Hello,

We build small assembly and testing cells and need a small six-axis industrial arm that loads parts, assembles them and drives screws. We would take 400 a year. It is a mid-priced machine: cost matters, but so does accuracy.

It must carry 3 kg and reach 571.5 mm from the shoulder axis to the wrist centre. Top speed is 375°/s on the first five axes and 600°/s on the last. From waist to flange we need ±180°, 160°, 260°, ±180°, ±95° and ±360° of travel. The last three axes must take 12.7, 6.4 and 6.4 Nm. Repeatability should be ±0.03 mm.

The arm is bolted to a bench, a wall or a ceiling. Two people lift it into place, so 32 kg is the limit. Its foot has to fit a pad of 270 × 200 mm; the cable may overhang at the back. Arms stand side by side, so the shoulder and upper arm may be no wider than 260 mm.

Our grippers follow ISO 9409-1-31.5-4-M5 and centre in a 20 mm recess with a 5 mm pin. They need twelve signal wires and one 6 mm air line, brought to the forearm inside the arm, where nothing can snag them.

The cells are dusty and sometimes splashed: IP54. The drive electronics sit in a separate cabinet on single-phase 220 V, 600 W, and we want one plug between cabinet and arm.

If the power fails the arm must hold where it is, and know its position when power returns. Anything that needs replacing for that must be reachable with the arm still bolted down.

Regards

The designer's answer:

**What the joints have to hold**

The worst static case is the arm stretched out level. The payload alone loads the shoulder with 3 × 9.81 × 0.65 = 19 Nm. With the links' own weight I estimate 62 Nm. On a wall the waist, J1, sees about the same, so it can't be sized as a lightly loaded turntable. The elbow, J3, needs about 22 Nm, of which the payload makes 3 × 9.81 × 0.368 = 10.8. That is with the payload at the flange: a tool that uses J5's full 6.4 Nm adds 6.4 − 3 × 9.81 × 0.081 = 4 Nm, for 66 and 26. The three wrist axes are set by the brief's moments.

Repeatability decides the reducer. A planetary unit with one arcminute of play would move the flange 0.00029 × 652 = 0.19 mm. I use strain wave units with built-in crossed roller bearings on all six axes.

**Where the motors go**

The upper arm is 283 mm long. The forearm is 287 mm with a 30 mm offset, so the stretched reach is 283 + √(287² + 30²) = 571.6 mm.

A J2 motor outside the shoulder's cheek is easy to fit. But it is 112 mm long and would make the shoulder about 330 mm wide. It goes inside the upper arm's 129 mm drum instead, and the shoulder measures 234 mm over its covers.

A J3 motor on the elbow's own axis would be 97 mm long in a 110 mm housing that must also hold the J4 motor and let the harness in. It lies across the upper arm, 145 mm back, and drives by belt. J5 does the same over 100.5 mm. At J1 a motor on the axis would block the cables, so it hangs in the rear of the base and a belt drives a hollow reducer.

**Torque and speed, axis by axis**

Continuous joint torque is motor torque times belt ratio, less seal drag, times reduction, times 0.85.

J1 has 400 W, a 36:20 belt and 50:1. That gives (1.27 × 1.8 − 0.56) × 50 × 0.85 = 73 Nm, and the reducer permits 72. A 1:1 belt would leave 30 Nm. J2 has 400 W and 80:1: (1.27 − 0.15) × 80 × 0.85 = 76 Nm. At 50:1 it would give 48 and fail. J3 has 200 W and turns 81:1, for 36 Nm; a 100 W motor would give 14.

J4 needs its 42:21 belt because the hollow shaft's seals drag: (0.318 × 2 − 0.27) × 50 × 0.85 = 15.5 Nm, against 2 Nm with a 1:1 belt. J5 gives 7.9 Nm. J6 gives (0.159 − 0.015) × 51 × 0.85 = 6.2 Nm.

375°/s is 62.5 rpm. J2's motor then turns at 5,000 rpm, J1's at 5,625 and J4's at 6,250, so J4's is ordered for 6,500. J6 at 600°/s needs 5,100. A 400 W motor with 1.27 Nm reaches its rated power at 3,000 rpm, which is 225°/s on J2. Above that, full torque is for short moves only.

**Forks with a driven and a hollow side**

J2, J3 and J5 sit in forks. One cheek holds the reducer, which alone locates the link. The other holds an aluminium stub with a thin ball bearing whose outer ring floats 0.5 mm, so the two sides don't fight when the castings warm. A one-sided joint would save a bearing, but the stubs also give the harness bores of 74, 57 and 39 mm.

The far arm of the elbow fork is a separate casting on four M6 screws and two dowels. The elbow goes on sideways before it closes.

**Castings, covers and small pieces**

At 400 a year, die-casting tools for seven large pieces are hard to pay back, and milling from solid wastes most of the block. The links are sand cast in A356, then milled and painted. Nominal walls are 6 mm in the base, 5 in the shoulder and 4.5 in the elbow. Most machined faces carry 2.5 mm of stock.

The upper arm's neck is a closed box about 97 × 64 mm at its slimmest. J2's peak of 178 Nm stresses it to 178,000 × 48.5 / 2,250,000 = 4 MPa, against a yield of about 80 as cast, so casting and stiffness set its walls, not strength. The fork arms need a sum of their own.

The seven covers are moulded in ABS. They stand on solid pads at the screws, which squeeze 1.5 mm foam to 1 mm however hard the screws are driven. Motor plates are laser-cut steel with slots for belt tension. Stubs, pulleys and motor adapters are turned from 6061-T6; the J4 shaft and tool flange from C45. The nylon harness guide and saddle are sintered, since their shapes would each need a mould.

**Bought parts**

The main ones are the motors with brake and 17-bit multi-turn encoder, reducers, HTD belts, thin bearings, seals, and a size 16B connector with two levers. At J2 one encoder count is 2π / (131,072 × 80) × 652 = 0.0004 mm at the flange, so the encoder doesn't limit repeatability.

**One harness through five joints**

Everything enters at the base connector. What goes beyond the base rises through a 24 mm bore on J1. It then passes the hollow stubs and a 16 mm sleeve on J4. The signal and air lines end at two fittings on the forearm.

The leads are clamped on both sides of each joint with a free length to twist in: ±180° over 470 mm at J1 is ±383°/m, and over 220 mm at J4 it is ±818°/m. Sheathed cable doesn't suit that, so the leads are loose fine-stranded cores in a thin braid. Seven in-line connectors under an upper-arm cover let the upper looms be changed without opening the shoulder; the air tube runs through unbroken.

**Holding position without power**

Every motor has a spring-applied brake. Two 2.4 Ah cells feed the encoder counters at 0.3 mA, for 4.8 / 0.0003 = 16,000 hours unpowered. They sit on a hatch in the base's side wall, and diodes let one be changed while the other holds.

**Assembly and service**

Build runs upward from the base. The shoulder goes in with its J1 reducer, then the J1 belt and motor. The upper arm is lowered into the shoulder and J2 fitted from both sides. Elbow, forearm and wrist follow, and the leads are threaded on the way. Plates and covers come last. The J3 and J5 belts are reached by taking off one cover each. The J4 belt is reached under the elbow's cover, with its motor out, the upper leads unplugged, the forearm's earth lead unscrewed and the air tube drawn back. The J1 tension screw is reached through the rear plate with the connector housing off.

**Check against the brief**

- Payload and reach: met on a bench or ceiling, 571.6 mm, with J2 at 76 Nm against 66 and J3 at 36 against 26. On a wall J1 has 72 against 66, too close for an estimate: the links' weight must first be summed from the pieces.
- Speed: the ratios give it with motors that reach 5,625 rpm, and 6,250 on J4. To be tested with 3 kg, since full continuous torque is not available at top speed.
- Travel: met on five axes, at ±180°, 160°, ±180°, ±95° and ±360°. J3 has its 260° only with J4 within 10° of zero. Beyond that the controller stops it 8° early, before the forearm's covers meet the upper arm: missed there. The covers enclose J5's drive and can't simply shrink, so I ask the buyer: will 252° do there?
- Wrist moments: J4 and J5 met, at 15.5 and 7.9 Nm against 12.7 and 6.4. J6 met: it holds 6.4 Nm at standstill (6.4 / 51 = 0.125 of 0.159 Nm). Turning against that takes 6.4 / (51 × 0.85) + 0.015 = 0.163 Nm, but J6 must also turn back, with the load, for 6.4 × 0.85 / 51 − 0.015 = 0.092. Over both ways the motor warms as at √((0.163² + 0.092²) / 2) = 0.132 Nm.
- Repeatability: to be tested.
- Mass: not shown. The design figure is 27 kg; I estimate about 29 of the 32 allowed, without the stops. It has to be added up with them, and weighed.
- Foot and width: met, 238 × 176 and 234 mm against 270 × 200 and 260.
- Bench, wall and ceiling: met on torque, but for J1 on a wall. The pull on the foot's four M8 screws is still to be worked out.
- Gripper interface: met, with four M5 on 31.5 mm, a 20 mm recess and a 5 mm pin hole. There is no outer spigot, so tools can centre only in the recess.
- Internal lines and single plug: met, with twelve cores, a 6 mm tube and one connector. Harness life under twist is to be tested.
- IP54: to be tested.
- 600 W: to be tested on a real cycle, since the motors' ratings add up to 1,200 W. Before that, each axis's power over the cycle must be calculated; above 600 W the controller has to keep the axes from accelerating together.
- Power failure: position memory and cell change are met by cells and hatch. Holding is to be tested: J2's brake must hold up to 66 / 80 = 0.83 Nm, and on J1, J3, J4 and J5 the brake acts through the belt, so a broken belt frees the joint. The manual has the belts checked every six months and changed every three years at the latest, and the arm propped before anyone works under it. The J1 belt comes out only through the base's underside, with the arm unbolted: missed there. I ask the buyer: will that do every three years?
- Price: not costed.

One risk remains, and the need behind it is missed: travel limits are in the controller only, so a control fault could wind up the harness. J1 to J5 must get stops just past their travel, sliding ones on J1 and J4 to leave the full turn. At 375°/s, or 6.5 rad/s, the payload alone, at the flange, brings 3 × (6.5 × 0.65)² / 2 = 27 J to a stop on J1 or J2. Caught within 3°, that is 27 / 0.052 = 520 Nm, or 8.7 kN at 60 mm from the axis. The buffers, the castings that carry them and the room for the sliding pieces have still to be worked out, with the links' own weight and the tool's length added, and the push of a motor that still drives, up to 178 Nm on J2.

The model that follows has no stops yet. They, their test at full speed with 3 kg, the open sums and tests above and the buyer's answers on J3 and the J1 belt hold up the release.

design.py (build123d, millimetres) builds the pieces and their assembly, and ends with product, the parts list, where each made piece names the folder of its shop programs. Its other words: bodies: what moves as one, the first standing still; joins: how the copies of a body hold; joints: a tree, each at 0 in the pose drawn; couples: gears, screws, belts and cables; cables: drawn only; order: each copy with the way it comes from, and how far; show: about six seconds of the product at work; stands: false if it is held, hung or bolted down; mounted: what a wall, door or bench holds; yearly: how many are made in a year; spec: the ratings, loads, sizes and flows of such a product; drives: what moves each axis; tools: tool points with their payload; unit: two parts of one bought reducer or screw. Part 1 of 5:

FILE: design.py
"""Six-axis table-top robot: 3 kg payload, 571.5 mm reach. The front is -x, the belts are on the -y side, the harness on the +y side."""

import math
from functools import cache
from typing import NamedTuple

from build123d import *


# ---------------------------------------------------------------- axes and pose
J2_HEIGHT, UPPER_ARM, CRANK, ELBOW_OFFSET, FOREARM, FLANGE = 345, 283, 18, 30, 287, 81
LEAN, RISE, BEND, SPIN = 38.7, 30.8, 90, -58  # upper arm's fork from upright, forearm from level, J5, J6
J3_X = math.sqrt(UPPER_ARM**2 - CRANK**2)
J3_AT = (J3_X, -CRANK)

SHOULDER = Location((0, 0, J2_HEIGHT))  # origin on J2
ARM = SHOULDER * Rot(0, LEAN - 90, 0)  # origin on J2, x toward the elbow
ELBOW = ARM * Pos(J3_X, 0, -CRANK) * Rot(0, 90 - LEAN + RISE, 0)  # origin on J3, -x toward the wrist
FORE = ELBOW * Pos(-FOREARM, 0, ELBOW_OFFSET)  # origin on J5, x toward the elbow
WRIST = FORE * Rot(0, 90 - BEND, 0)  # origin on J5, -z toward the flange
TOOL = WRIST * Rot(0, 0, SPIN)

# The six sides of a link. A height is measured outward from the link's origin.
NEAR = Plane((0, 0, 0), (1, 0, 0), (0, -1, 0))
FAR = Plane((0, 0, 0), (1, 0, 0), (0, 1, 0))
FAR_UPRIGHT = Plane((0, 0, 0), (-1, 0, 0), (0, 1, 0))
UP = Plane((0, 0, 0), (1, 0, 0), (0, 0, 1))
DOWN = Plane((0, 0, 0), (1, 0, 0), (0, 0, -1))
REAR = Plane((0, 0, 0), (0, 1, 0), (1, 0, 0))
FRONT = Plane((0, 0, 0), (0, -1, 0), (-1, 0, 0))

# ---------------------------------------------------------------- common sizes
STOCK, DRAFT, ROOT, LEAD_IN = 2.5, 1, 2, 0.5  # machining stock, draft and inside radius of the castings, chamfer of every seat
EDGE, BEVEL = 1.5, 1  # radius of the cast edges of each fork, which leads its link in; chamfer of the faced edges
# Where bosses and ribs meet the cored walls the pattern maker wipes in a fillet; these corners are drawn sharp
GASKET, GASKET_GAP = 0.5, 0.4  # rubber under the steel plates, free and squeezed
FOAM, FOAM_GAP, PAD = 1.5, 1, {3: 2.8, 4: 3.4}  # foam under the covers, free and squeezed; radius of the pad on which a cover is screwed down
TAPE, CUSHION = 4, 2.9  # foam tape under the straps and ties, free and squeezed
FLOAT = 0.5  # end play of a support bearing's outer ring: the reducer alone locates each link
PITCH = {2: 0.4, 3: 0.5, 4: 0.7, 5: 0.8, 6: 1, 12: 1}
CLEARANCE = {2: 2.4, 3: 3.4, 4: 4.5, 5: 5.5, 6: 6.6, 8: 9}
HEAD = {2: 3.8, 3: 5.5, 4: 7, 5: 8.5, 6: 10}  # ISO 4762
WASHER, WASHER3 = (4.3, 9, 0.8), (3.2, 7, 0.5)  # ISO 7089 M4, and nylon M3
LOCK_WASHER = (4.4, 7.6, 1.8)  # a wedge-locking pair to DIN 25201, M4


def sin(a):
    return math.sin(math.radians(a))


def cos(a):
    return math.cos(math.radians(a))


def tan(a):
    return math.tan(math.radians(a))


def bolt_circle(d, count, at=(0, 0), start=None):
    start = 180 / count if start is None else start
    return [(at[0] + d / 2 * cos(start + k * 360 / count), at[1] + d / 2 * sin(start + k * 360 / count)) for k in range(count)]


def both_sides(*spots):
    return [(u, k * v) for u, v in spots for k in ((1, -1) if v else (1,))]


def moved(spots, by):
    return [(u + by[0], v + by[1]) for u, v in spots]


def from_behind(spots):
    return [(u, -v) for u, v in spots]


# ---------------------------------------------------------------- bought units
class Gear(NamedTuple):
    """A sealed strain wave unit. z = 0 is the outer ring's front face; the inner ring stands out toward +z."""
    size: int
    od: float
    ring: float  # thickness of the outer ring
    deck: float  # and of its closed back
    spigot: float  # front pilot of the outer ring
    hub: float  # back pilot of the outer ring
    pilot: float  # diameter of the inner ring
    out: float  # how far that stands out
    screw: int
    outer: tuple  # bolt circle and screws of the outer ring
    inner: tuple  # and of the inner ring
    shaft: float
    bore: float
    ends: tuple  # of the input shaft
    rise: float = 3  # height of the back pilot


SPIGOT, HUB = 2, 3  # heights of the two pilots, where they are used
GEAR1 = Gear(25, 110, 20, 5, 95, 85, 85, 18, 4, (102, 12), (77, 16), 38, 29, (-22, 33.5))
GEAR2 = Gear(25, 110, 16, 5, 95, 85, 85, 20.5, 4, (102, 12), (77, 16, (0, 0), 0), 24, 14, (-18, 19.5))
GEAR3 = Gear(20, 90, 14, 4, 78, 70, 70, 14, 3, (84, 12), (62, 16), 10, 0, (-29.5, 13))
GEAR4 = Gear(17, 80, 14, 4, 66, 60, 60, 16, 3, (74, 12), (54, 16), 25, 19, (-16, 33))
GEAR5 = Gear(14, 70, 8, 3, 58, 30, 50, 13.5, 3, (64, 8), (44, 8), 8, 0, (-19.5, 12.5), 2.5)
GEAR6 = Gear(14, 70, 9, 6, 57, 40, 53, 10, 3, (64, 8, (0, 0), 0), (43, 8), 14, 8, (-11, 6.5), 4.5)


class Motor(NamedTuple):
    """An AC servo motor. z = 0 is the mounting face, the shaft points to +z, the sockets lie on the +x side."""
    frame: float
    flange: float
    stator: float
    brake: float
    encoder: float
    cap: float  # diameter of the encoder
    pilot: float
    circle: float
    screw: int
    shaft: float
    reach: float
    rear: bool = False  # the sockets face the rear
    on_cap: bool = False  # they sit on the encoder, and not on the brake
    seal: tuple = ()  # its shaft seal, where it works into a reducer's grease


MOTOR400 = Motor(60, 7, 62, 28, 22, 44, 50, 70, 5, 14, 30)
MOTOR200 = Motor(60, 7, 47, 28, 22, 44, 50, 70, 5, 14, 30, True, True)
MOTOR100 = Motor(40, 5, 54, 20, 18, 36, 30, 46, 4, 8, 20, True)
MOTOR50 = Motor(40, 5, 40, 20, 18, 36, 30, 46, 4, 8, 20)
MOTOR_PILOT, MOTOR_COLLAR, SHAFT_FLAT = 2.5, 3, 0.5  # heights of a motor's pilot and of its shaft's shoulder; depth of a hollow shaft's flats
SOCKET_BLOCK, SOCKET_RISE, SOCKET_PITCH = (20, 12, 8), 3, 11


class Plug(NamedTuple):
    """A crimp plug: its body and its nose, each thick, wide and long. The latch lies toward +x, and one corner of the nose is cut off as a key."""
    body: tuple
    nose: tuple
    contacts: str

    @property
    def proud(self):
        """How far its in-line socket stands out of the sheet."""
        return self.nose[2] + 2


# No motor plug enters the other's socket, and each passes the J1 tube and the J4 sleeve beside the leads that went before it.
PLUGS = {"power": Plug((8.5, 10, 7.5), (6.5, 9, 6.5), "2 x 3 contacts, 3 mm pitch, 8.5 A 600 V"), "encoder": Plug((5.5, 11, 6), (4.4, 10, 4.5), "2 x 4 contacts, 2 mm pitch, 3 A 125 V"),
         "user": Plug((4.4, 8.7, 4), (3.4, 7.6, 3), "2 x 6 contacts, 1.25 mm pitch, 1 A 50 V")}
KINDS, PLUG_KEY, LATCH = ("power", "encoder"), 1.2, (1.5, 3)
SOCKET_TAIL, EAR, EAR_GAP, BARB = 6, 0.6, 0.6, 0.4  # an in-line socket: from the sheet's front to its back end; its snap ears


class ShaftEnd(NamedTuple):
    """A parallel key to DIN 6885, and the screw and wide washer in the shaft's end."""
    key: float
    rise: float  # of the key above the shaft
    keyway: float  # depth in the hub
    screw: int
    washer: tuple


SHAFT_ENDS = {8: ShaftEnd(3, 1.2, 1.4, 3, (3.2, 12, 1)), 10: ShaftEnd(3, 1.2, 1.4, 4, (4.3, 15, 1.2)), 14: ShaftEnd(5, 2, 2.3, 5, (5.3, 20, 1.5))}
KEY_PLAY = 0.05  # a pulley's keyway is D10, so that it slides over the key; the end washer clamps it
END_GAP = 0.5  # a keyed pulley is this much longer than its shaft, so that the washer clamps it to the shoulder

BEARING2, BEARING3, BEARING5 = (80, 100, 10), (65, 85, 10), (45, 58, 7)  # 6816, 6813 (J3 and J4), 6809
SEAL1, SEAL2, SEAL3, SEAL5 = (110, 125, 7), (85, 95, 7), (70, 78, 5), (50, 58, 4)  # their lips run on the reducers' hardened rings
SEAL4, CUP_T, SEAL_LEDGE = (75, 95, 5.5), 0.6, 2  # face seal of J4, and its cup's sheet; width of the ledge on which a radial seal stops
SEAL_PLAY = {SEAL2: 0.3, SEAL3: 0.3, SEAL5: 0.2}  # between a seal and its reducer's spigot, so that the ring screws don't clamp it
ORING_CORD, ORING_GROOVE = 1.5, (2, 1.15)
ORING2, ORING6 = (55, ORING_CORD), (34, ORING_CORD)
# J6's grease is shut in by a shaft seal in the motor, and by O-rings round the motor's pilot and the flange's spigot, squeezed by a quarter and a fifth.
SEAL6, PILOT_RING, PILOT_RECESS, SPIGOT_RING, SPIGOT_GROOVE = (10, 17, 3), (31, 1), (33.2, 0.75), (22, 1), (22.4, 1.4)
MOTOR2, MOTOR6 = MOTOR400._replace(on_cap=True), MOTOR50._replace(seal=SEAL6)


class Belt(NamedTuple):
    """An HTD belt section, and the grooves and rim of its pulleys."""
    pitch: float
    wide: float
    back: float
    line: float  # from the tips of the teeth to the pitch line
    groove: float
    deep: float
    tip: float  # radius of the teeth's edges
    rim: float


class Stage(NamedTuple):
    """A belt drive: the teeth on the reducer and on the motor, and the belt's stock length."""
    belt: Belt
    gear: int
    motor: int
    length: int

    @property
    def centres(self):
        straight, step = self.length - (self.gear + self.motor) * self.belt.pitch / 2, (self.gear - self.motor) * self.belt.pitch / math.pi
        return round((straight + math.sqrt(straight**2 - 2 * step**2)) / 4, 1)


# The belts of J1 and J4 gear down, since the seals of a hollow input shaft drag
HTD5, HTD3 = Belt(5, 9, 1.5, 0.57, 3.2, 2.2, 0.4, 2.2), Belt(3, 6, 1.2, 0.38, 1.9, 1.3, 0.2, 1.5)
STAGES = {1: Stage(HTD5, 36, 20, 310), 3: Stage(HTD5, 28, 28, 430), 4: Stage(HTD3, 42, 21, 201), 5: Stage(HTD3, 32, 32, 297)}
CENTRES1, CENTRES3, CENTRES4, CENTRES5 = (stage.centres for stage in STAGES.values())
PULLEY_RIM, BELT_PLAY = 1.5, 1
PLATE60, PLATE40, TRAVEL = 6, 5, 1.5  # motor plates, and how far their slots let them shift each way

# ---------------------------------------------------------------- base
FOOT_X, FOOT_HALF, FOOT_T, FOOT_R = (-88, 150), 88, 10, 17
FOOT_HOLES, FOOT_DOWELS, RELIEF_X, RELIEF = both_sides((-71, 73), (121, 73)), both_sides((84, 78)), (-41, 100), 3.5
BASE_TOP, BASE_R, BASE_WALL = 218, (85.5, 73), 6
BOX_END, BOX_TOP, BOX_SLOPE, BOX_R, BOX_BLEND = 150, 181, 6, 18, 30
BOX_HALF = ((76, 55), (62, 51))  # half width on J1 and at the rear: at the foot, at the top
REAR_WALL, LEDGE, LEDGE_T = 8, 8, 10
CUP_R, DECK, DECK_HOLE = 60, (163, 176), 64
J1_FACE, J1_MOTOR, J1_BELT, J1_SEAL = 191, 126, 150.5, 210
J1_POSTS, J1_SHELF, POST_D = both_sides((36, 39)), both_sides((122.5, 14)), 14
J1_PLATE_END, J1_FINGER = 129, (-8, -40, 8)  # the harness is tied to a finger of the motor plate: its end, place and width
BOTTOM_SCREWS = [*both_sides((-54, 54), (10, 75.5), (72, 56.5), (132, 48)), (-76.5, 0)]
BOTTOM_T, REAR_T = 3, 4
PLUG_Z, PLUG_SCREWS = 85, (32, 103)  # size 16B bulkhead housing
REAR_PLATE, REAR_Z, WINDOW, WINDOW_Z = (76, 146), 91, (44, 86), 79
REAR_SCREWS = [(y, REAR_Z + z) for y in (-32, 32) for z in (-67, 0, 67)]
BASE_EARTH, BASE_EARTH_FACE = (123, -30), 122.5  # a pad under the shelf
# The battery hatch lies in a cored recess of the rear box's sloping far wall, on four cast stops
HATCH_TILT, HATCH_CENTRE, HATCH_FACE, HATCH_FRAME = (-2, 0, 7), (-91, 77), 71.5, 4.5
HATCH, HATCH_WINDOW, HATCH_T, HATCH_HOLES = (90, 114), (64, 104), 4, both_sides((-39, 40), (39, 40))
HATCH_FOAM, HATCH_GAP, HATCH_STOP = 3, 2, 8
HATCH_SIDE = Plane(Rot(*HATCH_TILT).inverse() * FAR_UPRIGHT.location)

# ---------------------------------------------------------------- shoulder
SHOULDER_FOOT, NECK_R, FLARE_R, FLARE, FOOT_FLAT = BASE_TOP + 1 - J2_HEIGHT, 71.5, 65, 33, 66
CHEEK_R, CHEEK_DROP, CHEEK_CORNER, CHEEK_IN, CHEEK_OUT = 70, 74, 42, 66.5, 96
SADDLE_R, LIP, SHOULDER_WALL, CHEEK_RIM, FLAT_BLEND, VASE_TOP = 71.5, -47, 5, 8, 8, -20
REAR_LIP = -55
SPIGOT_D, SPIGOT_END, FLOOR_TOP = SEAL1[1] - 2, J1_FACE + GEAR1.ring - J2_HEIGHT, -120  # the spigot makes a labyrinth above the J1 seal
J2_FACE, STUB2_FACE, STUB2_CIRCLE, STUB2_FLANGE = 82, 74, (109, 6), (118, 4)
SHOULDER_EARTH, SHOULDER_EARTH_FACE = [(-43, 55), (43, 55)], 80  # for the lead that comes, and for the one that goes on
TUBE, TUBE_FLANGE, TUBE_LENGTH = (24, 27), (44, 2), 78
CHEEK_SCREWS = [(0, 66), (-66, 0), (66, 0), (-53.5, -56), (53.5, -56)]

# ---------------------------------------------------------------- upper arm
DRUM_R, DRUM_HALF, ARM_WALL = 69, 64.5, 5.5
BARREL_AT, BARREL_R, ELBOW_R, WAIST_R = (J3_X - CENTRES3, -CRANK), 53.5, 52, 250
FORK_IN, FORK_OUT, FORK_RIM = 56.5, 83, 4.5
NECK_HALF, NECK_FRONT, NECK_REAR, THROAT_R, NECK_BLEND = 32, (18, 36.5), (-67.5, -72), 25, (20, 12)
NECK_START, NECK_EDGE = 13, 5
DISH, DISH_HALF, DISH_ANGLE = 2.5, 52, 55  # the barrel is dished where the elbow swings past: depth, half width, and how far round
ADAPTER_D, ADAPTER_FACE, ADAPTER_PILOT, ADAPTER_CIRCLE, J2_MOTOR = 124, 54, 94, (110, 8), 53
ADAPTER_RIM = (86, 3)  # the pilot is a rim round the motor's flange: its bore and length
DRUM_WALLS, BARREL_WALLS, BARREL_HOLE = (44, 49), (57, 44), 66  # inner faces, near and far
J3_FACE, J3_BELT, J3_SLOTS, J3_BLOCK = 65, 88.5, both_sides((-13, 38), (13, 38)), 56
STUB3_FACE, STUB3_PILOT, STUB3_CIRCLE, STUB3_FLANGE = 63.5, 72, (80, 6), (88, 4)
JOINT_CIRCLE, JOINT_DOWELS = (84, 4), [(-43, 0), (43, 0)]
JOINT_PIN = (5, 12, 7)  # two dowels locate the support arm: diameter, length, and depth in the upper arm
JOINT_SLOT, JOINT_DEPTH = (7, JOINT_PIN[0] + 0.05), 6.2  # the dowel nearer J3 enters a reamed hole, the other a slot along the line between them
SUPPORT_EARTH, SUPPORT_EARTH_FACE = [(-CENTRES3 - 16, 37), (-CENTRES3, 39)], 14
LINK_X, LINK_SEAT, STRAP3_SCREWS = -118, 14, both_sides((-76.5, 20))  # the bracket of the connectors for the elbow and wrist, from J3; the J3 strap shares its screws
FORK_LAND = 99  # the fork's inner face is machined so wide, in the set-up of the reducer's seat
FORK_SCREWS = [*both_sides((-29, 43), (-CENTRES3, 49.5)), (-CENTRES3 - 49.5, 0)]

# ---------------------------------------------------------------- elbow
SEAM, SEAM_R, ELBOW_END, ELBOW_WALL, BOSS_R, BOSS_FACE = 97, 52, 48, 4.5, 47, 55
# x, half width, bottom, top, fullness
ELBOW_ROWS = [(-SEAM, SEAM_R, ELBOW_OFFSET - SEAM_R, ELBOW_OFFSET + SEAM_R, 2), (-73, 52, -40, 78.5, 2.15), (-49, 52, -56, 76.5, 2.4),
              (-25, 52, -65, 75, 2.6), (0, 51.5, -66, 73, 2.7), (24, 50, -63, 69.5, 2.7), (ELBOW_END, 47, -58, 65, 2.7)]
CAP_ROWS = [(0, 47, -58, 65, 2.7), (11, 44, -55, 57, 2.7), (21, 39, -50.5, 46, 2.7), (28, 33, -45, 34, 2.7), (32, 25, -37, 22, 2.7)]
CAP_SCREWS, CAP_LIP = [(y, z) for y in (-41, 41) for z in (-21, 28)], 5
BOSS_IN, BOSS_HOLE, J3_BACK, BEARING3_BACK = 41, 47, 43, 80
J4_FACE, J4_WALL, J4_HOLE, J4_MOTOR, J4_BELT = -64, (-51, -41), 44, -17, -32
J4_PINION_HOLE, ELBOW_EARTH = 26, [(-30.3, 42.5), (30.3, 42.5)]
J4_MOTOR_Z, J4_SLOTS, J4_PLATE_END = ELBOW_OFFSET - CENTRES4, [(-25, -15), (25, -15)], -29
BELLY_FLAT, BELLY_Z, DRAW_SEAT = ((-54, -43), (-10, 10)), -56.5, -63
SHAFT_CIRCLE, SHAFT_NOSE, SHAFT_LAND, SLEEVE, SLEEVE_SEAT, SLEEVE_FLANGE, SLEEVE_LENGTH = (46, 6), 8, 70, (16, 18), 20, (28, 2), 84
MOUTH, MOUTH_LENGTH, MOUTH_GRIP, MOUTH_FLARE = (15, 24), 13, 6, (5, 20)  # the plastic mouth on the sleeve's open end; length and angle of its flare

# ---------------------------------------------------------------- forearm
FORE_R, FORE_IN, FORE_OUT, FORE_RIM, FORE_END = 42, 35, 49, 4.5, FOREARM - SEAM - 1
COVER_END, COVER_END_R, COVER_CORNER = 178, 75, 20
CROTCH, CROTCH_R, CROTCH_LIP, CROTCH_Z, FORE_ROOM_END = 73, 20, 85, 26, 169
FORE_ROWS = [(125, 44, -40, 40, 3.5), (146, 46, -43, 43, 2.8), (168, 49.5, -48.5, 48.5, 2.2), (FORE_END, SEAM_R, -SEAM_R, SEAM_R, 2)]
RIB_X, RIB_HALF, RIB_TOP, RIB_SLOPE, RIB_BLEND = (101, 180), 27, 47, 7, 5
FITTINGS, FITTING_SEAT = both_sides((146, 11)), 46
J5_FACE, J5_BELT, J5_SLOTS, J5_BLOCK = 42, 57, both_sides((-11, 26), (11, 26)), 60
STUB5_CIRCLE, STUB5_FLANGE = (65, 4), (72, 4)
STRAP5_SCREWS, FORE_EARTH, FORE_EARTH_FACE = both_sides((52, 17)), [(65, 14)], 46
CHEEK_LAND = 90  # the fork's inner faces are machined so wide, each in the set-up of its seat
BUSH = (13, 24, 28)  # bore, seat and flange of the bush that grips the harness
FORE_SCREWS = [*both_sides((23, 38), (128, 38)), (174, 0)]

# ---------------------------------------------------------------- wrist and flange
WRIST_HALF, WRIST_FACE, WRIST_D, WRIST_RELIEF = 33.5, 55, 75, 46.5
CHANNEL_HALF, CHANNEL, CHANNEL_END = 22, (33, 40), -22
WRIST_WALL, WRIST_ROOM, WRIST_HOLE, J5_BACK, BEARING5_BACK = 3.5, (22, 24.5), 30, 23.5, 53  # the room reaches so far to the near and the far side
ENCODER_RELIEF, ENCODER_ROOF, ENCODER_CORNER = 40, 33.5, 10  # the roof is milled clear of the J6 encoder: diameter, height above J5 and corner radius
ADAPTER6, ADAPTER6_CIRCLE = (58, 7.5), (49, 4)
TOOL_D, TOOL_T, TOOL_FLAT, TOOL_SPIGOT = 54, 7, 26.6, (24, 3.5)
TOOL_CIRCLE, TOOL_RECESS, TOOL_DOWEL = (31.5, 4), (20, 5), 5  # ISO 9409-1-31.5-4-M5
MARK, MARK_HOLES, MARK_X, MARK_Z = (11, 13, 3), [(-2.6, 0), (2.6, 0)], 36.5, -44  # zero blocks
# J1 to J5 each have two notches that a 3 mm blade enters together at J1 0, J2 -90, J3 180, J4 0 and J5 0 degrees
NOTCH, NOTCH_DEPTH, CRANK_ANGLE = 3, 4, math.degrees(math.asin(CRANK / UPPER_ARM))

# ---------------------------------------------------------------- covers
class Cover(NamedTuple):
    height: float
    taper: float
    across: float  # radius of the crown
    ridge: float  # where it is highest
    along: float  # radius of the crown along the cover, if any
    facets: tuple  # where each starts, and its slope
    edge: float
    wall: float
    screw: int
    notch: float  # half width of a screw's notch
    waist: float = 0  # radius of the waist at the crown, if it has one


CHEEK_COVER = Cover(20, 17, 400, -10, 0, ((44, 18), (-44, -18)), 4, 2.5, 4, 5.2)
FORK_COVER = Cover(23, 27, 400, 0, 1100, (), 9, 2.5, 3, 3.6, 2000)
FORE_COVER = Cover(20, 26, 80, 0, 0, ((-19, -24), (157, 28)), 1.5, 2, 3, 3.5)
CAP_WALL, LUG, NOTCH_RUN = 2.5, 2, 8

# ---------------------------------------------------------------- small parts
BLOCK, BLOCK_HOLES, JACK_Z = (8, 24, 7), both_sides((0, 8)), 3.5  # belt tension block
PLATE3_D, PLATE3_HALF, PLATE3_BACK, PLATE4_HALF, PLATE5 = 92, 43.5, 42, 33, (24, 32)
TIE, TIE_SLOT = (4.8, 1.2), 5.4  # cable tie, and a notch that keeps it in place
BUNDLE, ELBOW_BUNDLE = 21.4, 15.4  # across the leads at the J1 tie and at the J4 tie; the seven that pass J4 pack into 13.5
# J2 harness guide: radii and half angle of the shield, heights of its top, knee and foot; half width of the leads' way; the tongue's faces and end; the tie's height
GUIDE_R, GUIDE_ANGLE, GUIDE_TOP, GUIDE_KNEE, GUIDE_FOOT = (35, 36.3), 35, 81, 54, (44, 47)
GUIDE_FLARE, GUIDE_HALF, GUIDE_CHEEK, TONGUE, TONGUE_END, GUIDE_TIE = 45.5, 18, 2, (31.6, 33.6), 16, 23
STANDOFF = (8, 90, 14)  # across flats, length, and length of its stud
SADDLE_X, SADDLE_T, SADDLE_SKIRT, SADDLE_TIE = (-12, 36), 2, 8, (30, -27)  # J4 harness saddle, along the elbow; x and y of the tie
CLAMP_SCREWS, CLAMP_THREAD, CLAMP_TIE = both_sides((5.2, 5.5)), 6, 17  # the J6 lead bracket, from its outer corner
GROMMET, GROMMET_LIP, GROMMET_MOUTH = (23, 29, 35), 2, 26  # bore, groove and flange of the harness grommet; the J1 motor plate is open toward the front
STRAP_T, STRAP_WIDTH, STRAP_FOOT, STRAP_TAB = 0.8, 10, 5, 9
CELL, CELL_X, CELL_STRAP, CELL_PAD = (14.5, 50), 21.5, 48, (26, 40)  # ER14505
BOARD, BOARD_X, BOARD_HOLES, SPACER = (40, 60, 1.6), -30, both_sides((-15.5, 25.5), (15.5, 25.5)), (3.2, 6, 5)
BOARD_CELLS, BOARD_OUT, BOARD_R, PLUG_PITCH = both_sides((11, 11)), (-12, 0), 2, 2.5  # JST XH plugs
TERMINAL = (4.3, 8, 0.8, 14, 4)  # earth terminal: bore, eye, thickness, reach, barrel

# ---------------------------------------------------------------- connector, size 16B with two levers
PLUG_FLANGE, PLUG_BODY, PLUG_HIGH, PLUG_CUTOUT = (43, 113, 4), (43, 93.5), 23.5, (35, 86)
HOOD_END, HOOD_KNEE, HOOD_TIP, PIN_V, PIN_H = 99, 60, 49, 15, (20, 34)


# ---------------------------------------------------------------- features
class Seat(NamedTuple):
    """A bore from top down to floor, opened from the diameter that is already there."""
    d: float
    top: float
    floor: float
    rough: float
    at: tuple = (0, 0)
    fit: bool = False  # H7, with a lead-in


class Groove(NamedTuple):
    """An O-ring's groove in the wall of a bore."""
    d: float
    middle: float


class Pocket(NamedTuple):
    outline: Sketch
    top: float
    floor: float


class Notch(NamedTuple):
    """A slot as wide as its cutter, which comes in from the open end."""
    open_end: tuple
    end: tuple
    top: float


class Holes(NamedTuple):
    spots: list
    d: float
    top: float
    depth: float
    kind: str = "drill"  # or tap, ream, flat (a counterbore)

    @property
    def drilled(self):
        """The drill's diameter, and the depth of its full diameter."""
        if self.kind == "tap":
            return round(self.d - PITCH[self.d], 1), self.depth + 2 * PITCH[self.d]
        return (self.d - 0.2, self.depth + 1) if self.kind == "ream" else (self.d, self.depth)


def turn(points, plane=UP, mode=Mode.ADD):
    """Revolves (radius, height) corners about the plane's normal."""
    with BuildSketch(Plane(plane.origin, plane.x_dir, -plane.y_dir)) as section:
        Polygon(*points, align=None)
    revolve(section.sketch, Axis(plane.origin, plane.z_dir), mode=mode)


def bevel(plane, r, face):
    turn([(r - BEVEL, face), (r + BEVEL, face - 2 * BEVEL), (r + BEVEL, face)], plane, Mode.SUBTRACT)


def rod(plane, spots, d, low, high, mode=Mode.ADD):
    with Locations(*[plane.location * Pos(*spot, low) for spot in spots]):
        Cylinder(d / 2, high - low, align=(Align.CENTER, Align.CENTER, Align.MIN), mode=mode)


def slab(plane, outline, low, high, mode=Mode.ADD, taper=0):
    with BuildPart() as prism:
        extrude(outline, high - low, taper=taper)
    add(plane.offset(low) * (prism.part if prism.part.center().Z > 0 else prism.part.mirror(Plane.XY)), mode=mode)


def hollow(plane, outline, floor, top, mode=Mode.ADD):
    """A cored pocket, with a fillet round its floor."""
    with BuildPart() as pocket:
        extrude(outline, top - floor, dir=(0, 0, 1))
        fillet(pocket.faces().sort_by(Axis.Z)[0].edges(), ROOT)
    add(plane.offset(floor) * pocket.part, mode=mode)


def round_bosses(outline, spots, r):
    """An opening that leaves a blended boss at each screw."""
    with BuildSketch() as opening:
        add(outline)
        with Locations(*spots):
            Circle(r, mode=Mode.SUBTRACT)
        fillet([v for v in opening.vertices() if any(abs(math.dist(spot, (v.X, v.Y)) - r) < 1e-4 for spot in spots) and outline.face().outer_wire().distance_to(v) < 1e-4], ROOT + 1)
    return opening.sketch


def rectangle(u, v, r=0):
    """From u[0] to u[1] and from v[0] to v[1]."""
    with BuildSketch() as sketch:
        with Locations((sum(u) / 2, sum(v) / 2)):
            RectangleRounded(u[1] - u[0], v[1] - v[0], r) if r else Rectangle(u[1] - u[0], v[1] - v[0])
    return sketch.sketch


def centred(w, h, r=0, at=(0, 0)):
    return rectangle((at[0] - w / 2, at[0] + w / 2), (at[1] - h / 2, at[1] + h / 2), r)


def disc(d, at=(0, 0)):
    with BuildSketch() as sketch:
        with Locations(at):
            Circle(d / 2)
    return sketch.sketch


def machine(plane, features):
    """Cuts seats, grooves, pockets, notches and holes into the piece from one side."""
    for f in features:
        if isinstance(f, Pocket):
            slab(plane, f.outline, f.floor, f.top + 0.01, Mode.SUBTRACT)
        elif isinstance(f, Notch):
            with BuildSketch(mode=Mode.PRIVATE) as slot:
                SlotCenterPoint((Vector(f.open_end) + Vector(f.end)) / 2, f.end, NOTCH)
            slab(plane, slot.sketch, f.top - NOTCH_DEPTH, f.top + 0.01, Mode.SUBTRACT)
        elif isinstance(f, Groove):
            rod(plane, [(0, 0)], f.d + 2 * ORING_GROOVE[1], f.middle - ORING_GROOVE[0] / 2, f.middle + ORING_GROOVE[0] / 2, Mode.SUBTRACT)
        elif isinstance(f, Seat):
            r, lead = f.d / 2, LEAD_IN * f.fit
            mouth = [(r, f.top - lead), (r + lead, f.top), (r + lead, f.top + 0.01)] if lead else [(r, f.top + 0.01)]
            turn([(0, f.floor), (r, f.floor), *mouth, (0, f.top + 0.01)], Plane(plane.location * Pos(*f.at)), Mode.SUBTRACT)
        else:
            (d, deep), point = f.drilled, 0 if f.kind == "flat" else f.drilled[0] / 2 * tan(20)
            steps = [(f.d / 2, -f.depth), (d / 2, -f.depth)] if deep > f.depth else []
            with BuildPart() as hole:
                turn([(0, 0.01), (f.d / 2, 0.01), *steps, (d / 2, -deep), (0, -deep - point)])
            with Locations(*[plane.location * Pos(*spot, f.top) for spot in f.spots]):
                add(hole.part, mode=Mode.SUBTRACT)


def cored_for(seal):
    return seal[1] - 2 * SEAL_LEDGE - 2 * STOCK


def seal_floor(seal, face):
    return face - SPIGOT - SEAL_PLAY[seal] - seal[2]


def seal_seat(seal, face, inside, at=(0, 0)):
    """One bore takes the reducer's spigot and, on a ledge behind that, its lip seal."""
    floor, rough = seal_floor(seal, face), cored_for(seal)
    return [Seat(seal[1], face, floor, rough, at, True), Seat(seal[1] - 2 * SEAL_LEDGE, floor, inside - 1, rough, at)]


def bearing_groove(bearing, face):
    """An O-ring seals the floating outer ring, and keeps it from creeping."""
    return Groove(bearing[1], face - bearing[2] / 2)


def earth_points(spots, face):
    """Spot faces, bare of paint, with the threads of earth screws."""
    return [Holes(spots, 10, face + STOCK, STOCK, "flat"), Holes(spots, 4, face, 10.5, "tap")]


def zero_notch(start, angle, face, at=(0, 0), long=14):
    """It runs out through an edge, from the radius at which it starts."""
    return Notch(*[(at[0] + r * cos(angle), at[1] + r * sin(angle)) for r in (start + long - NOTCH / 2, start + NOTCH / 2)], face)


def oval(x, half, low, high, n, plane=REAR):
    """A section of a flowing body: an ellipse for n = 2, fuller as n grows."""
    step, sides = 15, []
    rays = [(a, (abs(sin(a)) ** n + abs(cos(a)) ** n) ** (-1 / n)) for a in range(0, 181, step)]
    for k in (1, -1):
        points = [plane.from_local_coords((k * half * r * sin(a), (low + high) / 2 - (high - low) / 2 * r * cos(a), x)) for a, r in rays]
        way = plane.x_dir * k * half * math.radians(step)
        sides.append(Edge.make_spline(points, [way, -way], parameters=list(range(len(points))), scale=False))
    return Wire(sides)


def oval_face(half, low, high, n):
    return Face(oval(0, half, low, high, n, UP))


def flowing(rows, inset=0, plane=REAR):
    return Solid.make_loft([oval(x, half - inset, low + inset, high - inset, n, plane) for x, half, low, high, n in rows])


# ---------------------------------------------------------------- base
def base_plan(inset, end):
    """The outline of the base at its foot."""
    with BuildSketch() as plan:
        Circle(BASE_R[0] - inset)
        wide, narrow = BOX_HALF[0][0] - inset, BOX_HALF[0][1] - inset
        narrow += (wide - narrow) * (1 - end / BOX_END)
        Polygon((0, -wide), (end, -narrow), (end, narrow), (0, wide), align=None)
        fillet(plan.vertices().group_by(Axis.X)[-1], 6)
        fillet([v for v in plan.vertices() if 10 < v.X < 100], 40)
    return plan.sketch


def base_body(inset, end, low, blend):
    """The cone and the rear box, blended."""
    with BuildPart() as box:
        for z, (wide, narrow) in zip((low, BASE_TOP), BOX_HALF):
            with BuildSketch(UP.offset(z)):
                Polygon((0, inset - wide), (end, inset - narrow), (end, narrow - inset), (0, wide - inset), align=None)
        loft(ruled=True)
        split(bisect_by=Plane((BOX_END, 0, BOX_TOP - inset), z_dir=(sin(BOX_SLOPE), 0, cos(BOX_SLOPE))), keep=Keep.BOTTOM)
        fillet([e for e in box.faces().sort_by(Axis.Z)[-1].edges() if abs(e.center().Y) > 20], BOX_R - inset)
    with BuildPart() as body:
        turn([(0, low), (BASE_R[0] - inset, low), (BASE_R[1] - inset, BASE_TOP), (0, BASE_TOP)], UP.rotated((0, 0, 180)))
        add(box.part)
        if blend:
            fillet([e for e in body.edges(Select.NEW) if e.center().Z > low + 10], blend)
    return body.part


@cache
def base_skin():
    with BuildPart() as skin:
        add(base_body(0, BOX_END, FOOT_T / 2, BOX_BLEND))
        slab(UP, FOOT, 0, FOOT_T, taper=2 * DRAFT)
        fillet([e for e in skin.edges(Select.NEW) if abs(e.center().Z - FOOT_T) < 0.01 and e.center().X < BOX_END - 5], ROOT)
        slab(UP, rectangle((BOX_END - 4, BOX_END), (-BOX_HALF[0][1], BOX_HALF[0][1])), 0, FOOT_T / 2)
    return skin.part


FOOT = rectangle(FOOT_X, (-FOOT_HALF, FOOT_HALF), FOOT_R)
BASE_RECESS, BASE_OPENING = base_plan(4, BOX_END - 4), base_plan(14, BOX_END - 10)
J1_SHELF_SEAT = rectangle((J1_PLATE_END - 19, J1_PLATE_END + TRAVEL + 0.3), (-25, 25), 5)
HATCH_TAPPED = Holes(moved(HATCH_HOLES, HATCH_CENTRE), 4, HATCH_FACE + HATCH_GAP, 9.5, "tap")


@cache
def base_room():
    """The cored inside."""
    pad = J1_MOTOR + PLATE60 - STOCK
    with BuildPart() as room:
        add(base_body(BASE_WALL, BOX_END - REAR_WALL, FOOT_T / 2, 0))
        split(bisect_by=UP.offset(LEDGE + LEDGE_T))
        slab(UP, BASE_OPENING, -STOCK, LEDGE + LEDGE_T + 1)
        slab(UP, base_plan(4 + STOCK, BOX_END - 4 - STOCK), -STOCK, LEDGE - STOCK)
        turn([(0, DECK[0] - STOCK), (46, DECK[0] - STOCK), (54, DECK[0] + 3), (66, DECK[0] + 3), (74, DECK[0] + 9), (74, BASE_TOP + 1), (0, BASE_TOP + 1)], mode=Mode.SUBTRACT)
        turn([(0, DECK[0] - 5), (DECK_HOLE / 2, DECK[0] - 5), (DECK_HOLE / 2, DECK[1]), (48, DECK[1]), (52, DECK[1] - 2), (63, DECK[1] - 2), (67.5, DECK[1] + 3), (67.5, J1_SEAL - 17),
              (CUP_R, J1_SEAL - 11), (CUP_R, BASE_TOP + STOCK), (0, BASE_TOP + STOCK)])
        rod(UP, J1_POSTS, POST_D, pad, DECK[0] + 4, Mode.SUBTRACT)
        rod(DOWN, [BASE_EARTH], 9, -pad - 1, STOCK - BASE_EARTH_FACE, Mode.SUBTRACT)
        slab(UP, rectangle((J1_PLATE_END - 12.5, BOX_END), (-60, 60)), pad, pad + 11, Mode.SUBTRACT)
        slab(HATCH_SIDE, centred(HATCH[0] + 10, HATCH[1] + 8, 9, HATCH_CENTRE), HATCH_FACE - HATCH_FRAME, HATCH_FACE, Mode.SUBTRACT)
        rod(HATCH_SIDE, HATCH_TAPPED.spots, 10, HATCH_FACE - 12, HATCH_FACE, Mode.SUBTRACT)
        slab(HATCH_SIDE, centred(*HATCH_WINDOW, 4, HATCH_CENTRE), HATCH_FACE - HATCH_FRAME - 1, HATCH_FACE)
        slab(HATCH_SIDE, centred(HATCH[0] + 3, HATCH[1] + 3, 7.5, HATCH_CENTRE), HATCH_FACE, HATCH_FACE + 6)
        rod(HATCH_SIDE, HATCH_TAPPED.spots, HATCH_STOP, HATCH_FACE, HATCH_TAPPED.top, Mode.SUBTRACT)
        slab(UP, rectangle((J1_PLATE_END + 2.5, BOX_END), (-7, 7)), pad - 7, pad + 1, Mode.SUBTRACT)
        slab(REAR, rectangle((-WINDOW[0] / 2, WINDOW[0] / 2), (WINDOW_Z - WINDOW[1] / 2, WINDOW_Z + WINDOW[1] / 2 - 1), 5), BOX_END - REAR_WALL - 2, BOX_END + STOCK)
    return room.part


J1_DRAW = [(0, J1_MOTOR + PLATE60 / 2)]
BASE_UP = [
    Seat(SEAL1[1], BASE_TOP, J1_SEAL - SEAL1[2], 2 * CUP_R, fit=True),
    Seat(GEAR1.pilot, DECK[1], J1_FACE - GEAR1.out, DECK_HOLE, fit=True),
    Holes(bolt_circle(*GEAR1.inner), CLEARANCE[4], J1_FACE - GEAR1.out, 14)]
BASE_DOWN = [
    Pocket(rectangle(RELIEF_X, (-FOOT_HALF - 12, FOOT_HALF + 12), 10), 0, -RELIEF),
    Pocket(BASE_RECESS, 0, -LEDGE),
    Seat(GEAR1.inner[0] + 11, STOCK - DECK[0], -DECK[0], DECK_HOLE),
    *[Seat(POST_D + 1, STOCK - J1_MOTOR - PLATE60, -J1_MOTOR - PLATE60, 0, spot) for spot in J1_POSTS],
    Pocket(J1_SHELF_SEAT, STOCK - J1_MOTOR - PLATE60, -J1_MOTOR - PLATE60),
    Holes(J1_POSTS + J1_SHELF, 4, -J1_MOTOR - PLATE60, 11, "tap"),
    Holes(BOTTOM_SCREWS, 4, -LEDGE, LEDGE_T + 1.5, "tap"),
    Holes(FOOT_HOLES, CLEARANCE[8], 0, FOOT_T + 1),
    Holes(FOOT_DOWELS, 4, 0, FOOT_T + 1, "ream")]
BASE_REAR = [
    Holes(REAR_SCREWS, 4, BOX_END, REAR_WALL + 1.5, "tap"),
    Holes(J1_DRAW, CLEARANCE[4], BOX_END, BOX_END - J1_PLATE_END)]
BASE_DEEP = earth_points([BASE_EARTH], -BASE_EARTH_FACE)
BASE_NOTCH = zero_notch(NECK_R - 3, 90, BASE_TOP)


@cache
def make_base():
    with BuildPart() as base:
        add(base_skin())
        add(base_room(), mode=Mode.SUBTRACT)
        bevel(UP, BASE_R[1], BASE_TOP)
        machine(UP, [*BASE_UP, BASE_NOTCH])
        machine(DOWN, BASE_DOWN + BASE_DEEP)
        machine(REAR, BASE_REAR)
        machine(HATCH_SIDE, [HATCH_TAPPED])
    return base.part


# ---------------------------------------------------------------- shoulder
def cheek_outline(inset=0):
    r, corner, drop = CHEEK_R - inset, CHEEK_CORNER - inset, CHEEK_DROP - inset
    with BuildSketch() as outline:
        with BuildLine():
            Polyline((-r, 0), (-r, 1.5 - drop), (0, -drop), (r, 1.5 - drop), (r, 0))  # the lower edge rises each way as draft
            ThreePointArc((r, 0), (0, r), (-r, 0))
        make_face()
        fillet([v for v in outline.vertices() if v.Y < -1 and abs(v.X) > 1], corner)
    return outline.sketch


def shoulder_vase(inset, low, high):
    """The flared body of revolution, with its front, back and sides cut flat."""
    r, bend = NECK_R - inset, FLARE_R + inset
    knee = (r + bend * (1 - cos(FLARE)), SHOULDER_FOOT + bend * sin(FLARE))
    rim = (knee[0] + (high - knee[1]) * tan(FLARE), high)
    with BuildPart() as vase:
        with BuildSketch(NEAR):
            with BuildLine():
                TangentArc((r, SHOULDER_FOOT), knee, tangent=(0, 1))
                Polyline(knee, rim, (0, high), (0, SHOULDER_FOOT), (r, SHOULDER_FOOT))
            make_face()
        revolve(axis=Axis.Z)
        with BuildSketch(NEAR):
            flat = [(FOOT_FLAT - inset, SHOULDER_FOOT - 1), (CHEEK_R - inset, VASE_TOP)]
            Polygon(*flat, *[(-x, z) for x, z in flat[::-1]], align=None)
        extrude(amount=2 * CHEEK_OUT, both=True, mode=Mode.INTERSECT)
        if not inset:
            flats = [f for f in vase.faces().filter_by(GeomType.PLANE) if abs(f.normal_at().X) > 0.9]
            fillet([e for f in flats for e in f.edges() if e.geom_type != GeomType.LINE], FLAT_BLEND)
        slab(NEAR, centred(4 * CHEEK_R, 4 * CHEEK_R), inset - CHEEK_OUT, CHEEK_OUT - inset, Mode.INTERSECT)
        if inset:
            split(bisect_by=UP.offset(low))
            fillet(vase.faces().sort_by(Axis.Z)[0].edges(), 2 * ROOT)
    return vase.part


def shoulder_gap(grow=0):
    """The room between the cheeks, in which the drum turns."""
    with BuildPart() as gap:
        with BuildSketch(NEAR):
            Circle(SADDLE_R + grow)
            add([rectangle((-90, 90), (LIP - grow, 90)), rectangle((0, 90), (REAR_LIP - grow, 90))])
        extrude(amount=CHEEK_IN + grow, both=True)
        if grow:
            fillet([e for e in gap.edges().filter_by(GeomType.CIRCLE)], grow - 0.5)
    return gap.part


@cache
def shoulder_body():
    """The outside before the gap is cored."""
    with BuildPart() as body:
        add(shoulder_vase(0, SHOULDER_FOOT, VASE_TOP))
        slab(NEAR, cheek_outline(), -CHEEK_OUT, CHEEK_OUT)
    return body.part


@cache
def shoulder_skin():
    with BuildPart() as skin:
        add(shoulder_body())
        add(shoulder_gap(), mode=Mode.SUBTRACT)
        fillet(skin.edges(Select.NEW), EDGE)
    return skin.part


@cache
def shoulder_room():
    """The cored inside."""
    rim = CHEEK_OUT + STOCK
    with BuildPart() as room:
        add(shoulder_vase(SHOULDER_WALL, FLOOR_TOP, LIP - SHOULDER_WALL - 1))
        add(shoulder_gap(SHOULDER_WALL), mode=Mode.SUBTRACT)
        for plane, floor in ((NEAR, J2_FACE + STOCK), (FAR_UPRIGHT, STUB2_FACE + STOCK)):
            rod(plane, [(0, 0)], 2 * (CHEEK_R - CHEEK_RIM) - 2, 0, floor, Mode.SUBTRACT)
            rod(plane, CHEEK_SCREWS, 11, CHEEK_IN + 1, rim, Mode.SUBTRACT)
            hollow(plane, round_bosses(cheek_outline(CHEEK_RIM), CHEEK_SCREWS, 5.5), floor, rim)
        rod(NEAR, [(0, 0)], cored_for(SEAL2), CHEEK_IN - 1, rim)
        rod(FAR, [(0, 0)], BEARING2[1] - 2 * STOCK, CHEEK_IN - 1, rim)
        rod(FAR, SHOULDER_EARTH, 9, CHEEK_IN + 1, SHOULDER_EARTH_FACE + STOCK, Mode.SUBTRACT)
        r = TUBE[1] / 2
        turn([(0, SPIGOT_END - STOCK), (r, SPIGOT_END - STOCK), (r, FLOOR_TOP - 6), (r + 1, FLOOR_TOP - 2.5), (r + 3.5, FLOOR_TOP), (0, FLOOR_TOP)])  # flared for the harness
    return room.part


SHOULDER_DOWN = [
    Seat(GEAR1.hub, -SPIGOT_END, -SPIGOT_END - HUB - 0.2, TUBE[1], fit=True),
    Seat(TUBE_FLANGE[0] + 0.2, -SPIGOT_END - HUB - 0.2, -SPIGOT_END - HUB - TUBE_FLANGE[1] - 0.1, TUBE[1]),
    Holes(bolt_circle(*GEAR1.outer), 4, -SPIGOT_END, FLOOR_TOP - SPIGOT_END + 1.5, "tap")]
SHOULDER_NEAR = [
    Seat(GEAR2.od + 3, J2_FACE + STOCK, J2_FACE, cored_for(SEAL2)),
    *seal_seat(SEAL2, J2_FACE, CHEEK_IN),
    Holes(bolt_circle(*GEAR2.outer), 4, J2_FACE, 10.5, "tap"),
    Holes(CHEEK_SCREWS, 4, CHEEK_OUT, 10.5, "tap")]
SHOULDER_FAR = [
    Seat(STUB2_FLANGE[0] + 1, STUB2_FACE + STOCK + ROOT, STUB2_FACE, BEARING2[1] - 2 * STOCK),
    Seat(BEARING2[1], STUB2_FACE, CHEEK_IN - 1, BEARING2[1] - 2 * STOCK, fit=True),
    Holes(bolt_circle(*STUB2_CIRCLE, start=0), 4, STUB2_FACE, STUB2_FACE - CHEEK_IN + 1.5, "tap"),
    *earth_points(SHOULDER_EARTH, SHOULDER_EARTH_FACE),
    Holes(from_behind(CHEEK_SCREWS), 4, CHEEK_OUT, 10.5, "tap")]

SHOULDER_NOTCHES = zero_notch(NECK_R - 3, -90, -SHOULDER_FOOT), zero_notch(-CHEEK_IN - NOTCH_DEPTH, 180, CHEEK_R, long=10)


@cache
def make_shoulder():
    r = SPIGOT_D / 2
    with BuildPart() as shoulder:
        add(shoulder_skin())
        turn([(0, SPIGOT_END), (r - LEAD_IN, SPIGOT_END), (r, SPIGOT_END + LEAD_IN), (r, SHOULDER_FOOT), (0, SHOULDER_FOOT)])
        add(shoulder_room(), mode=Mode.SUBTRACT)
        machine(DOWN, [*SHOULDER_DOWN, SHOULDER_NOTCHES[0]])
        machine(REAR, SHOULDER_NOTCHES[1:])
        machine(NEAR, SHOULDER_NEAR)
        machine(FAR, SHOULDER_FAR)
    return shoulder.part


# ---------------------------------------------------------------- upper arm
def fork_outline(inset=0, at=(0, 0), waist=WAIST_R):
    """The waisted outline of a fork arm at its rim, about J3."""
    big, small, waist = BARREL_R - inset, ELBOW_R - inset, waist + inset
    x = ((big + waist) ** 2 - (small + waist) ** 2 + CENTRES3**2) / (2 * CENTRES3)
    centre = Vector(x - CENTRES3, math.sqrt((big + waist) ** 2 - x**2))
    a = Vector(-CENTRES3, 0) + (centre - Vector(-CENTRES3, 0)).normalized() * big
    b = centre.normalized() * small
    with BuildSketch() as outline:
        with BuildLine():
            for k in (1, -1):
                ThreePointArc((a.X, k * a.Y), (centre.X, k * (centre.Y - waist)), (b.X, k * b.Y))
            ThreePointArc(a, (-CENTRES3 - big, 0), (a.X, -a.Y))
            ThreePointArc(b, (small, 0), (b.X, -b.Y))
        make_face()
    return Pos(*at) * outline.sketch


def fork_slab(plane, at, low, high):
    """A fork arm between two heights, drafted toward its rim."""
    slab(plane, fork_outline((low - FORK_OUT) * tan(DRAFT), at), low, high, taper=DRAFT)


def fork_pocket(at):
    return round_bosses(fork_outline(FORK_RIM, at), moved(FORK_SCREWS, at), 4.5)


def neck_outline(inset=0):
    with BuildSketch() as outline:
        Polygon((0, NECK_REAR[0] + inset), (BARREL_AT[0], NECK_REAR[1] + inset), (BARREL_AT[0], NECK_FRONT[1] - inset), (0, NECK_FRONT[0] - inset), align=None)
    return outline.sketch


def blend_ring(r, blend, at):
    """The concave blend between a barrel and the side of the neck, all round."""
    r, side = r - (NECK_HALF + blend) * tan(DRAFT) - 0.3, NECK_HALF
    with BuildPart() as blended:
        with BuildSketch(UP):
            with BuildLine():
                Polyline((r + blend, -side), (r + blend, 0), (0, 0), (0, -side - blend), (r, -side - blend))
                TangentArc((r + blend, -side), (r, -side - blend), tangent=(-1, 0))
            make_face()
        revolve(axis=Axis.Y)
    return Pos(at[0], 0, at[1]) * blended.part


def barrel_dish(barrel):
    """What lies outside a waisted cylinder, whose axis is set back from the barrel's."""
    back = DISH / (1 - cos(DISH_ANGLE))
    r, axis = barrel + back - DISH, Axis((BARREL_AT[0] - back, 0, BARREL_AT[1]), (0, 1, 0))
    with BuildPart() as dish:
        with BuildSketch(Plane(axis.position).rotated((0, 75, 0))):
            with BuildLine():
                TangentArc((r, 0), (r + DISH, -DISH_HALF), tangent=(0, -1))
                Polyline((r + DISH, -DISH_HALF), (r + 6, -DISH_HALF), (r + 6, 0), (r, 0))
            make_face()
        revolve(axis=axis, revolution_arc=-150)
    return dish.part


@cache
def arm_trunk():
    """Drum, neck and barrel. The near half is drawn and mirrored; both draw away from the middle."""
    barrel = BARREL_R + FORK_OUT * tan(DRAFT)
    with BuildSketch() as side:
        add(neck_outline())
        Circle(DRUM_R - 0.2)
        fillet([v for v in side.vertices() if v.X > 30 and 0 < v.Y and v.X < 100], THROAT_R)
        add(rectangle((-DRUM_R, NECK_START), (-DRUM_R, DRUM_R)), mode=Mode.SUBTRACT)
    with BuildPart() as neck:
        slab(NEAR, rectangle((-DRUM_R - 5, BARREL_AT[0] + 5), (-80, 80)), 0, NECK_HALF)
        add([blend_ring(DRUM_R, NECK_BLEND[0], (0, 0)), blend_ring(barrel, NECK_BLEND[1], BARREL_AT)])
        slab(NEAR, side.sketch, 0, FORK_IN, Mode.INTERSECT, DRAFT)
        along = [(e, e.bounding_box()) for e in neck.edges()]
        fillet([e for e, box in along if box.max.Y < -1 and box.size.X > 0.2 and (NECK_FRONT[0] < box.min.Z < box.max.Z < 45 or box.max.Z < NECK_REAR[0] + 2)], NECK_EDGE)
    with BuildPart() as trunk:
        turn([(0, 0), (DRUM_R, 0), (DRUM_R - DRUM_HALF * tan(DRAFT), DRUM_HALF), (0, DRUM_HALF)], Plane((0, 0, 0), (0, 0, 1), (0, -1, 0)))
        add(neck.part)
        turn([(0, 0), (barrel, 0), (barrel - FORK_IN * tan(DRAFT), FORK_IN), (0, FORK_IN)], NEAR.shift_origin((BARREL_AT[0], 0, BARREL_AT[1])))
        add(barrel_dish(barrel), mode=Mode.SUBTRACT)
        mirror(about=Plane.XZ)
    return trunk.part


def plate3_outline(grow=0, travel=0):
    with BuildSketch() as outline:
        SlotCenterToCenter(2 * travel, PLATE3_D + 2 * grow) if travel else Circle(PLATE3_D / 2 + grow)
        add(rectangle((-PLATE3_BACK - grow - travel, PLATE3_D), (-PLATE3_HALF - grow, PLATE3_HALF + grow)), mode=Mode.INTERSECT)
        fillet(outline.vertices(), 8 + grow)
    return outline.sketch


def block_seat(at):
    return rectangle((at[0] - 22, at[0] + 22), (at[1] - BLOCK[1] / 2 - 2, at[1] + BLOCK[1] / 2 + 2), 5)


@cache
def arm_room():
    """The cored inside."""
    with BuildPart() as drum:
        rod(NEAR, [(0, 0)], 2 * (DRUM_R - ARM_WALL - 0.5), -DRUM_WALLS[1], DRUM_WALLS[0])
        fillet(drum.edges().filter_by(GeomType.CIRCLE), 3)
    with BuildPart() as barrel:
        rod(NEAR, moved([BARREL_AT], (-DISH / 2, 0)), 2 * (BARREL_R - FORK_RIM) - DISH, -BARREL_WALLS[1], BARREL_WALLS[0])
        fillet(barrel.edges().filter_by(GeomType.CIRCLE), 3)
    with BuildPart() as neck:
        slab(NEAR, neck_outline(ARM_WALL + 1), ARM_WALL - NECK_HALF, NECK_HALF - ARM_WALL)
        fillet([e for e in neck.edges() if e.length > 120], 4)
    with BuildPart() as room:
        add([drum.part, neck.part, barrel.part])
        rod(NEAR, [(0, 0)], ADAPTER_PILOT - 2 * STOCK, -DRUM_HALF - STOCK, DRUM_HALF + STOCK)
        rod(NEAR, [(0, 0)], ADAPTER_D - 2 * STOCK, ADAPTER_FACE + STOCK, DRUM_HALF + STOCK)
        rod(NEAR, [BARREL_AT], BARREL_HOLE, -FORK_IN - STOCK, 0)
        slab(NEAR, centred(68, 64, 7, BARREL_AT), BARREL_WALLS[0] - 4, FORK_OUT)
        hollow(NEAR, fork_pocket(J3_AT), J3_FACE + STOCK, FORK_OUT + STOCK)
        rod(NEAR, [J3_AT], cored_for(SEAL3), FORK_IN - STOCK - 1, FORK_OUT)
    return room.part


J3_BLOCK_AT, DRUM_END_R = (BARREL_AT[0] + J3_BLOCK, -CRANK), DRUM_R - DRUM_HALF * tan(DRAFT)
ARM_NEAR = [
    Seat(ADAPTER_D + 0.6, DRUM_HALF, ADAPTER_FACE, ADAPTER_PILOT - 2 * STOCK),
    Seat(ADAPTER_PILOT, ADAPTER_FACE, DRUM_WALLS[0] - 1, ADAPTER_PILOT - 2 * STOCK, fit=True),
    Holes(bolt_circle(*ADAPTER_CIRCLE), 5, ADAPTER_FACE, ADAPTER_FACE - DRUM_WALLS[0] + 1.6, "tap"),
    Seat(GEAR3.od + 1, FORK_OUT, J3_FACE, cored_for(SEAL3), J3_AT),
    *seal_seat(SEAL3, J3_FACE, FORK_IN - STOCK, J3_AT),
    Holes(bolt_circle(*GEAR3.outer, J3_AT), 3, J3_FACE, J3_FACE - FORK_IN + 1, "tap"),
    Pocket(Pos(*BARREL_AT) * plate3_outline(0.5, TRAVEL), J3_FACE + STOCK + ROOT, J3_FACE),
    Pocket(block_seat((J3_BLOCK_AT[0] + 4, -CRANK)), J3_FACE + STOCK, J3_FACE),
    Holes(moved(J3_SLOTS, BARREL_AT), 4, J3_FACE, J3_FACE - BARREL_WALLS[0] + 1.5, "tap"),
    Holes(moved(BLOCK_HOLES, J3_BLOCK_AT), 3, J3_FACE, 6, "tap"),
    Holes(moved(FORK_SCREWS, J3_AT), 3, FORK_OUT, 8.5, "tap")]
BARREL_FAR = (BARREL_AT[0], CRANK)
ARM_FAR = [
    Seat(BEARING2[1], DRUM_HALF, DRUM_HALF - BEARING2[2] - FLOAT, ADAPTER_PILOT - 2 * STOCK, fit=True),
    Seat(ADAPTER_PILOT, DRUM_HALF - BEARING2[2] - FLOAT, DRUM_WALLS[1] - 1, ADAPTER_PILOT - 2 * STOCK),
    bearing_groove(BEARING2, DRUM_HALF),
    zero_notch(CHEEK_R - NOTCH_DEPTH - 1, 90 + CRANK_ANGLE, DRUM_HALF),
    Holes(bolt_circle(*JOINT_CIRCLE, BARREL_FAR), 6, FORK_IN, FORK_IN - BARREL_WALLS[1] + 2, "tap"),
    Holes(moved(JOINT_DOWELS, BARREL_FAR), JOINT_PIN[0], FORK_IN, JOINT_PIN[2] + 1, "ream")]


@cache
def make_upper_arm():
    with BuildPart() as arm:
        add(arm_trunk())
        fork_slab(NEAR, J3_AT, FORK_IN, FORK_OUT)
        add(arm_room(), mode=Mode.SUBTRACT)
        for side in (NEAR, FAR):
            bevel(side, DRUM_END_R, DRUM_HALF)
        machine(NEAR, ARM_NEAR)
        machine(FAR, ARM_FAR)
    return arm.part


# The undriven fork arm is drawn about J3, with its flat inner face at z = 0.
SUPPORT_T, SUPPORT_FLOOR, SUPPORT_BARREL = FORK_OUT - FORK_IN, STUB3_FACE - FORK_IN, (-CENTRES3, 0)
SUPPORT_UP = [
    Seat(STUB3_FLANGE[0] + 1.6, SUPPORT_T, SUPPORT_FLOOR, STUB3_PILOT - 2 * STOCK),
    Seat(STUB3_PILOT, SUPPORT_FLOOR, -0.5, STUB3_PILOT - 2 * STOCK, fit=True),
    Holes(bolt_circle(*STUB3_CIRCLE), 4, SUPPORT_FLOOR, SUPPORT_FLOOR + 1.5, "tap"),
    Holes(bolt_circle(*JOINT_CIRCLE, SUPPORT_BARREL), 11, SUPPORT_FLOOR + STOCK, STOCK, "flat"),
    Holes(bolt_circle(*JOINT_CIRCLE, SUPPORT_BARREL), CLEARANCE[6], SUPPORT_FLOOR, SUPPORT_FLOOR + 1),
    *earth_points(SUPPORT_EARTH, SUPPORT_EARTH_FACE),
    Holes(STRAP3_SCREWS, 11, LINK_SEAT + STOCK, STOCK, "flat"),
    Holes(STRAP3_SCREWS, 4, LINK_SEAT, 9.5, "tap"),
    Holes(FORK_SCREWS, 3, SUPPORT_T, 8.5, "tap")]
SUPPORT_SLOT_AT, SUPPORT_HOLE_AT = moved(JOINT_DOWELS, SUPPORT_BARREL)
SUPPORT_DOWN = [Holes([SUPPORT_HOLE_AT], JOINT_PIN[0], 0, JOINT_DEPTH, "ream"), zero_notch(BOSS_R - 2, 0, 0)]


def dowel_slot():
    with BuildSketch() as slot:
        with Locations(SUPPORT_SLOT_AT):
            SlotOverall(*JOINT_SLOT)
    return Pocket(slot.sketch, 0, -JOINT_DEPTH)


@cache
def support_room():
    with BuildPart() as room:
        hollow(UP, fork_pocket((0, 0)), SUPPORT_FLOOR + STOCK, SUPPORT_T + STOCK)
        hollow(UP, rectangle((-CENTRES3 + 42, -48), (-34, 34), 10), ARM_WALL - 1, SUPPORT_T)
        rod(UP, STRAP3_SCREWS, 10, 0, LINK_SEAT + STOCK, Mode.SUBTRACT)
        rod(UP, SUPPORT_EARTH, 9, 0, SUPPORT_EARTH_FACE + STOCK, Mode.SUBTRACT)
        rod(UP, [(0, 0)], STUB3_PILOT - 2 * STOCK, -STOCK, SUPPORT_T)
        rod(UP, [SUPPORT_BARREL], BARREL_HOLE, -STOCK, SUPPORT_T)
    return room.part
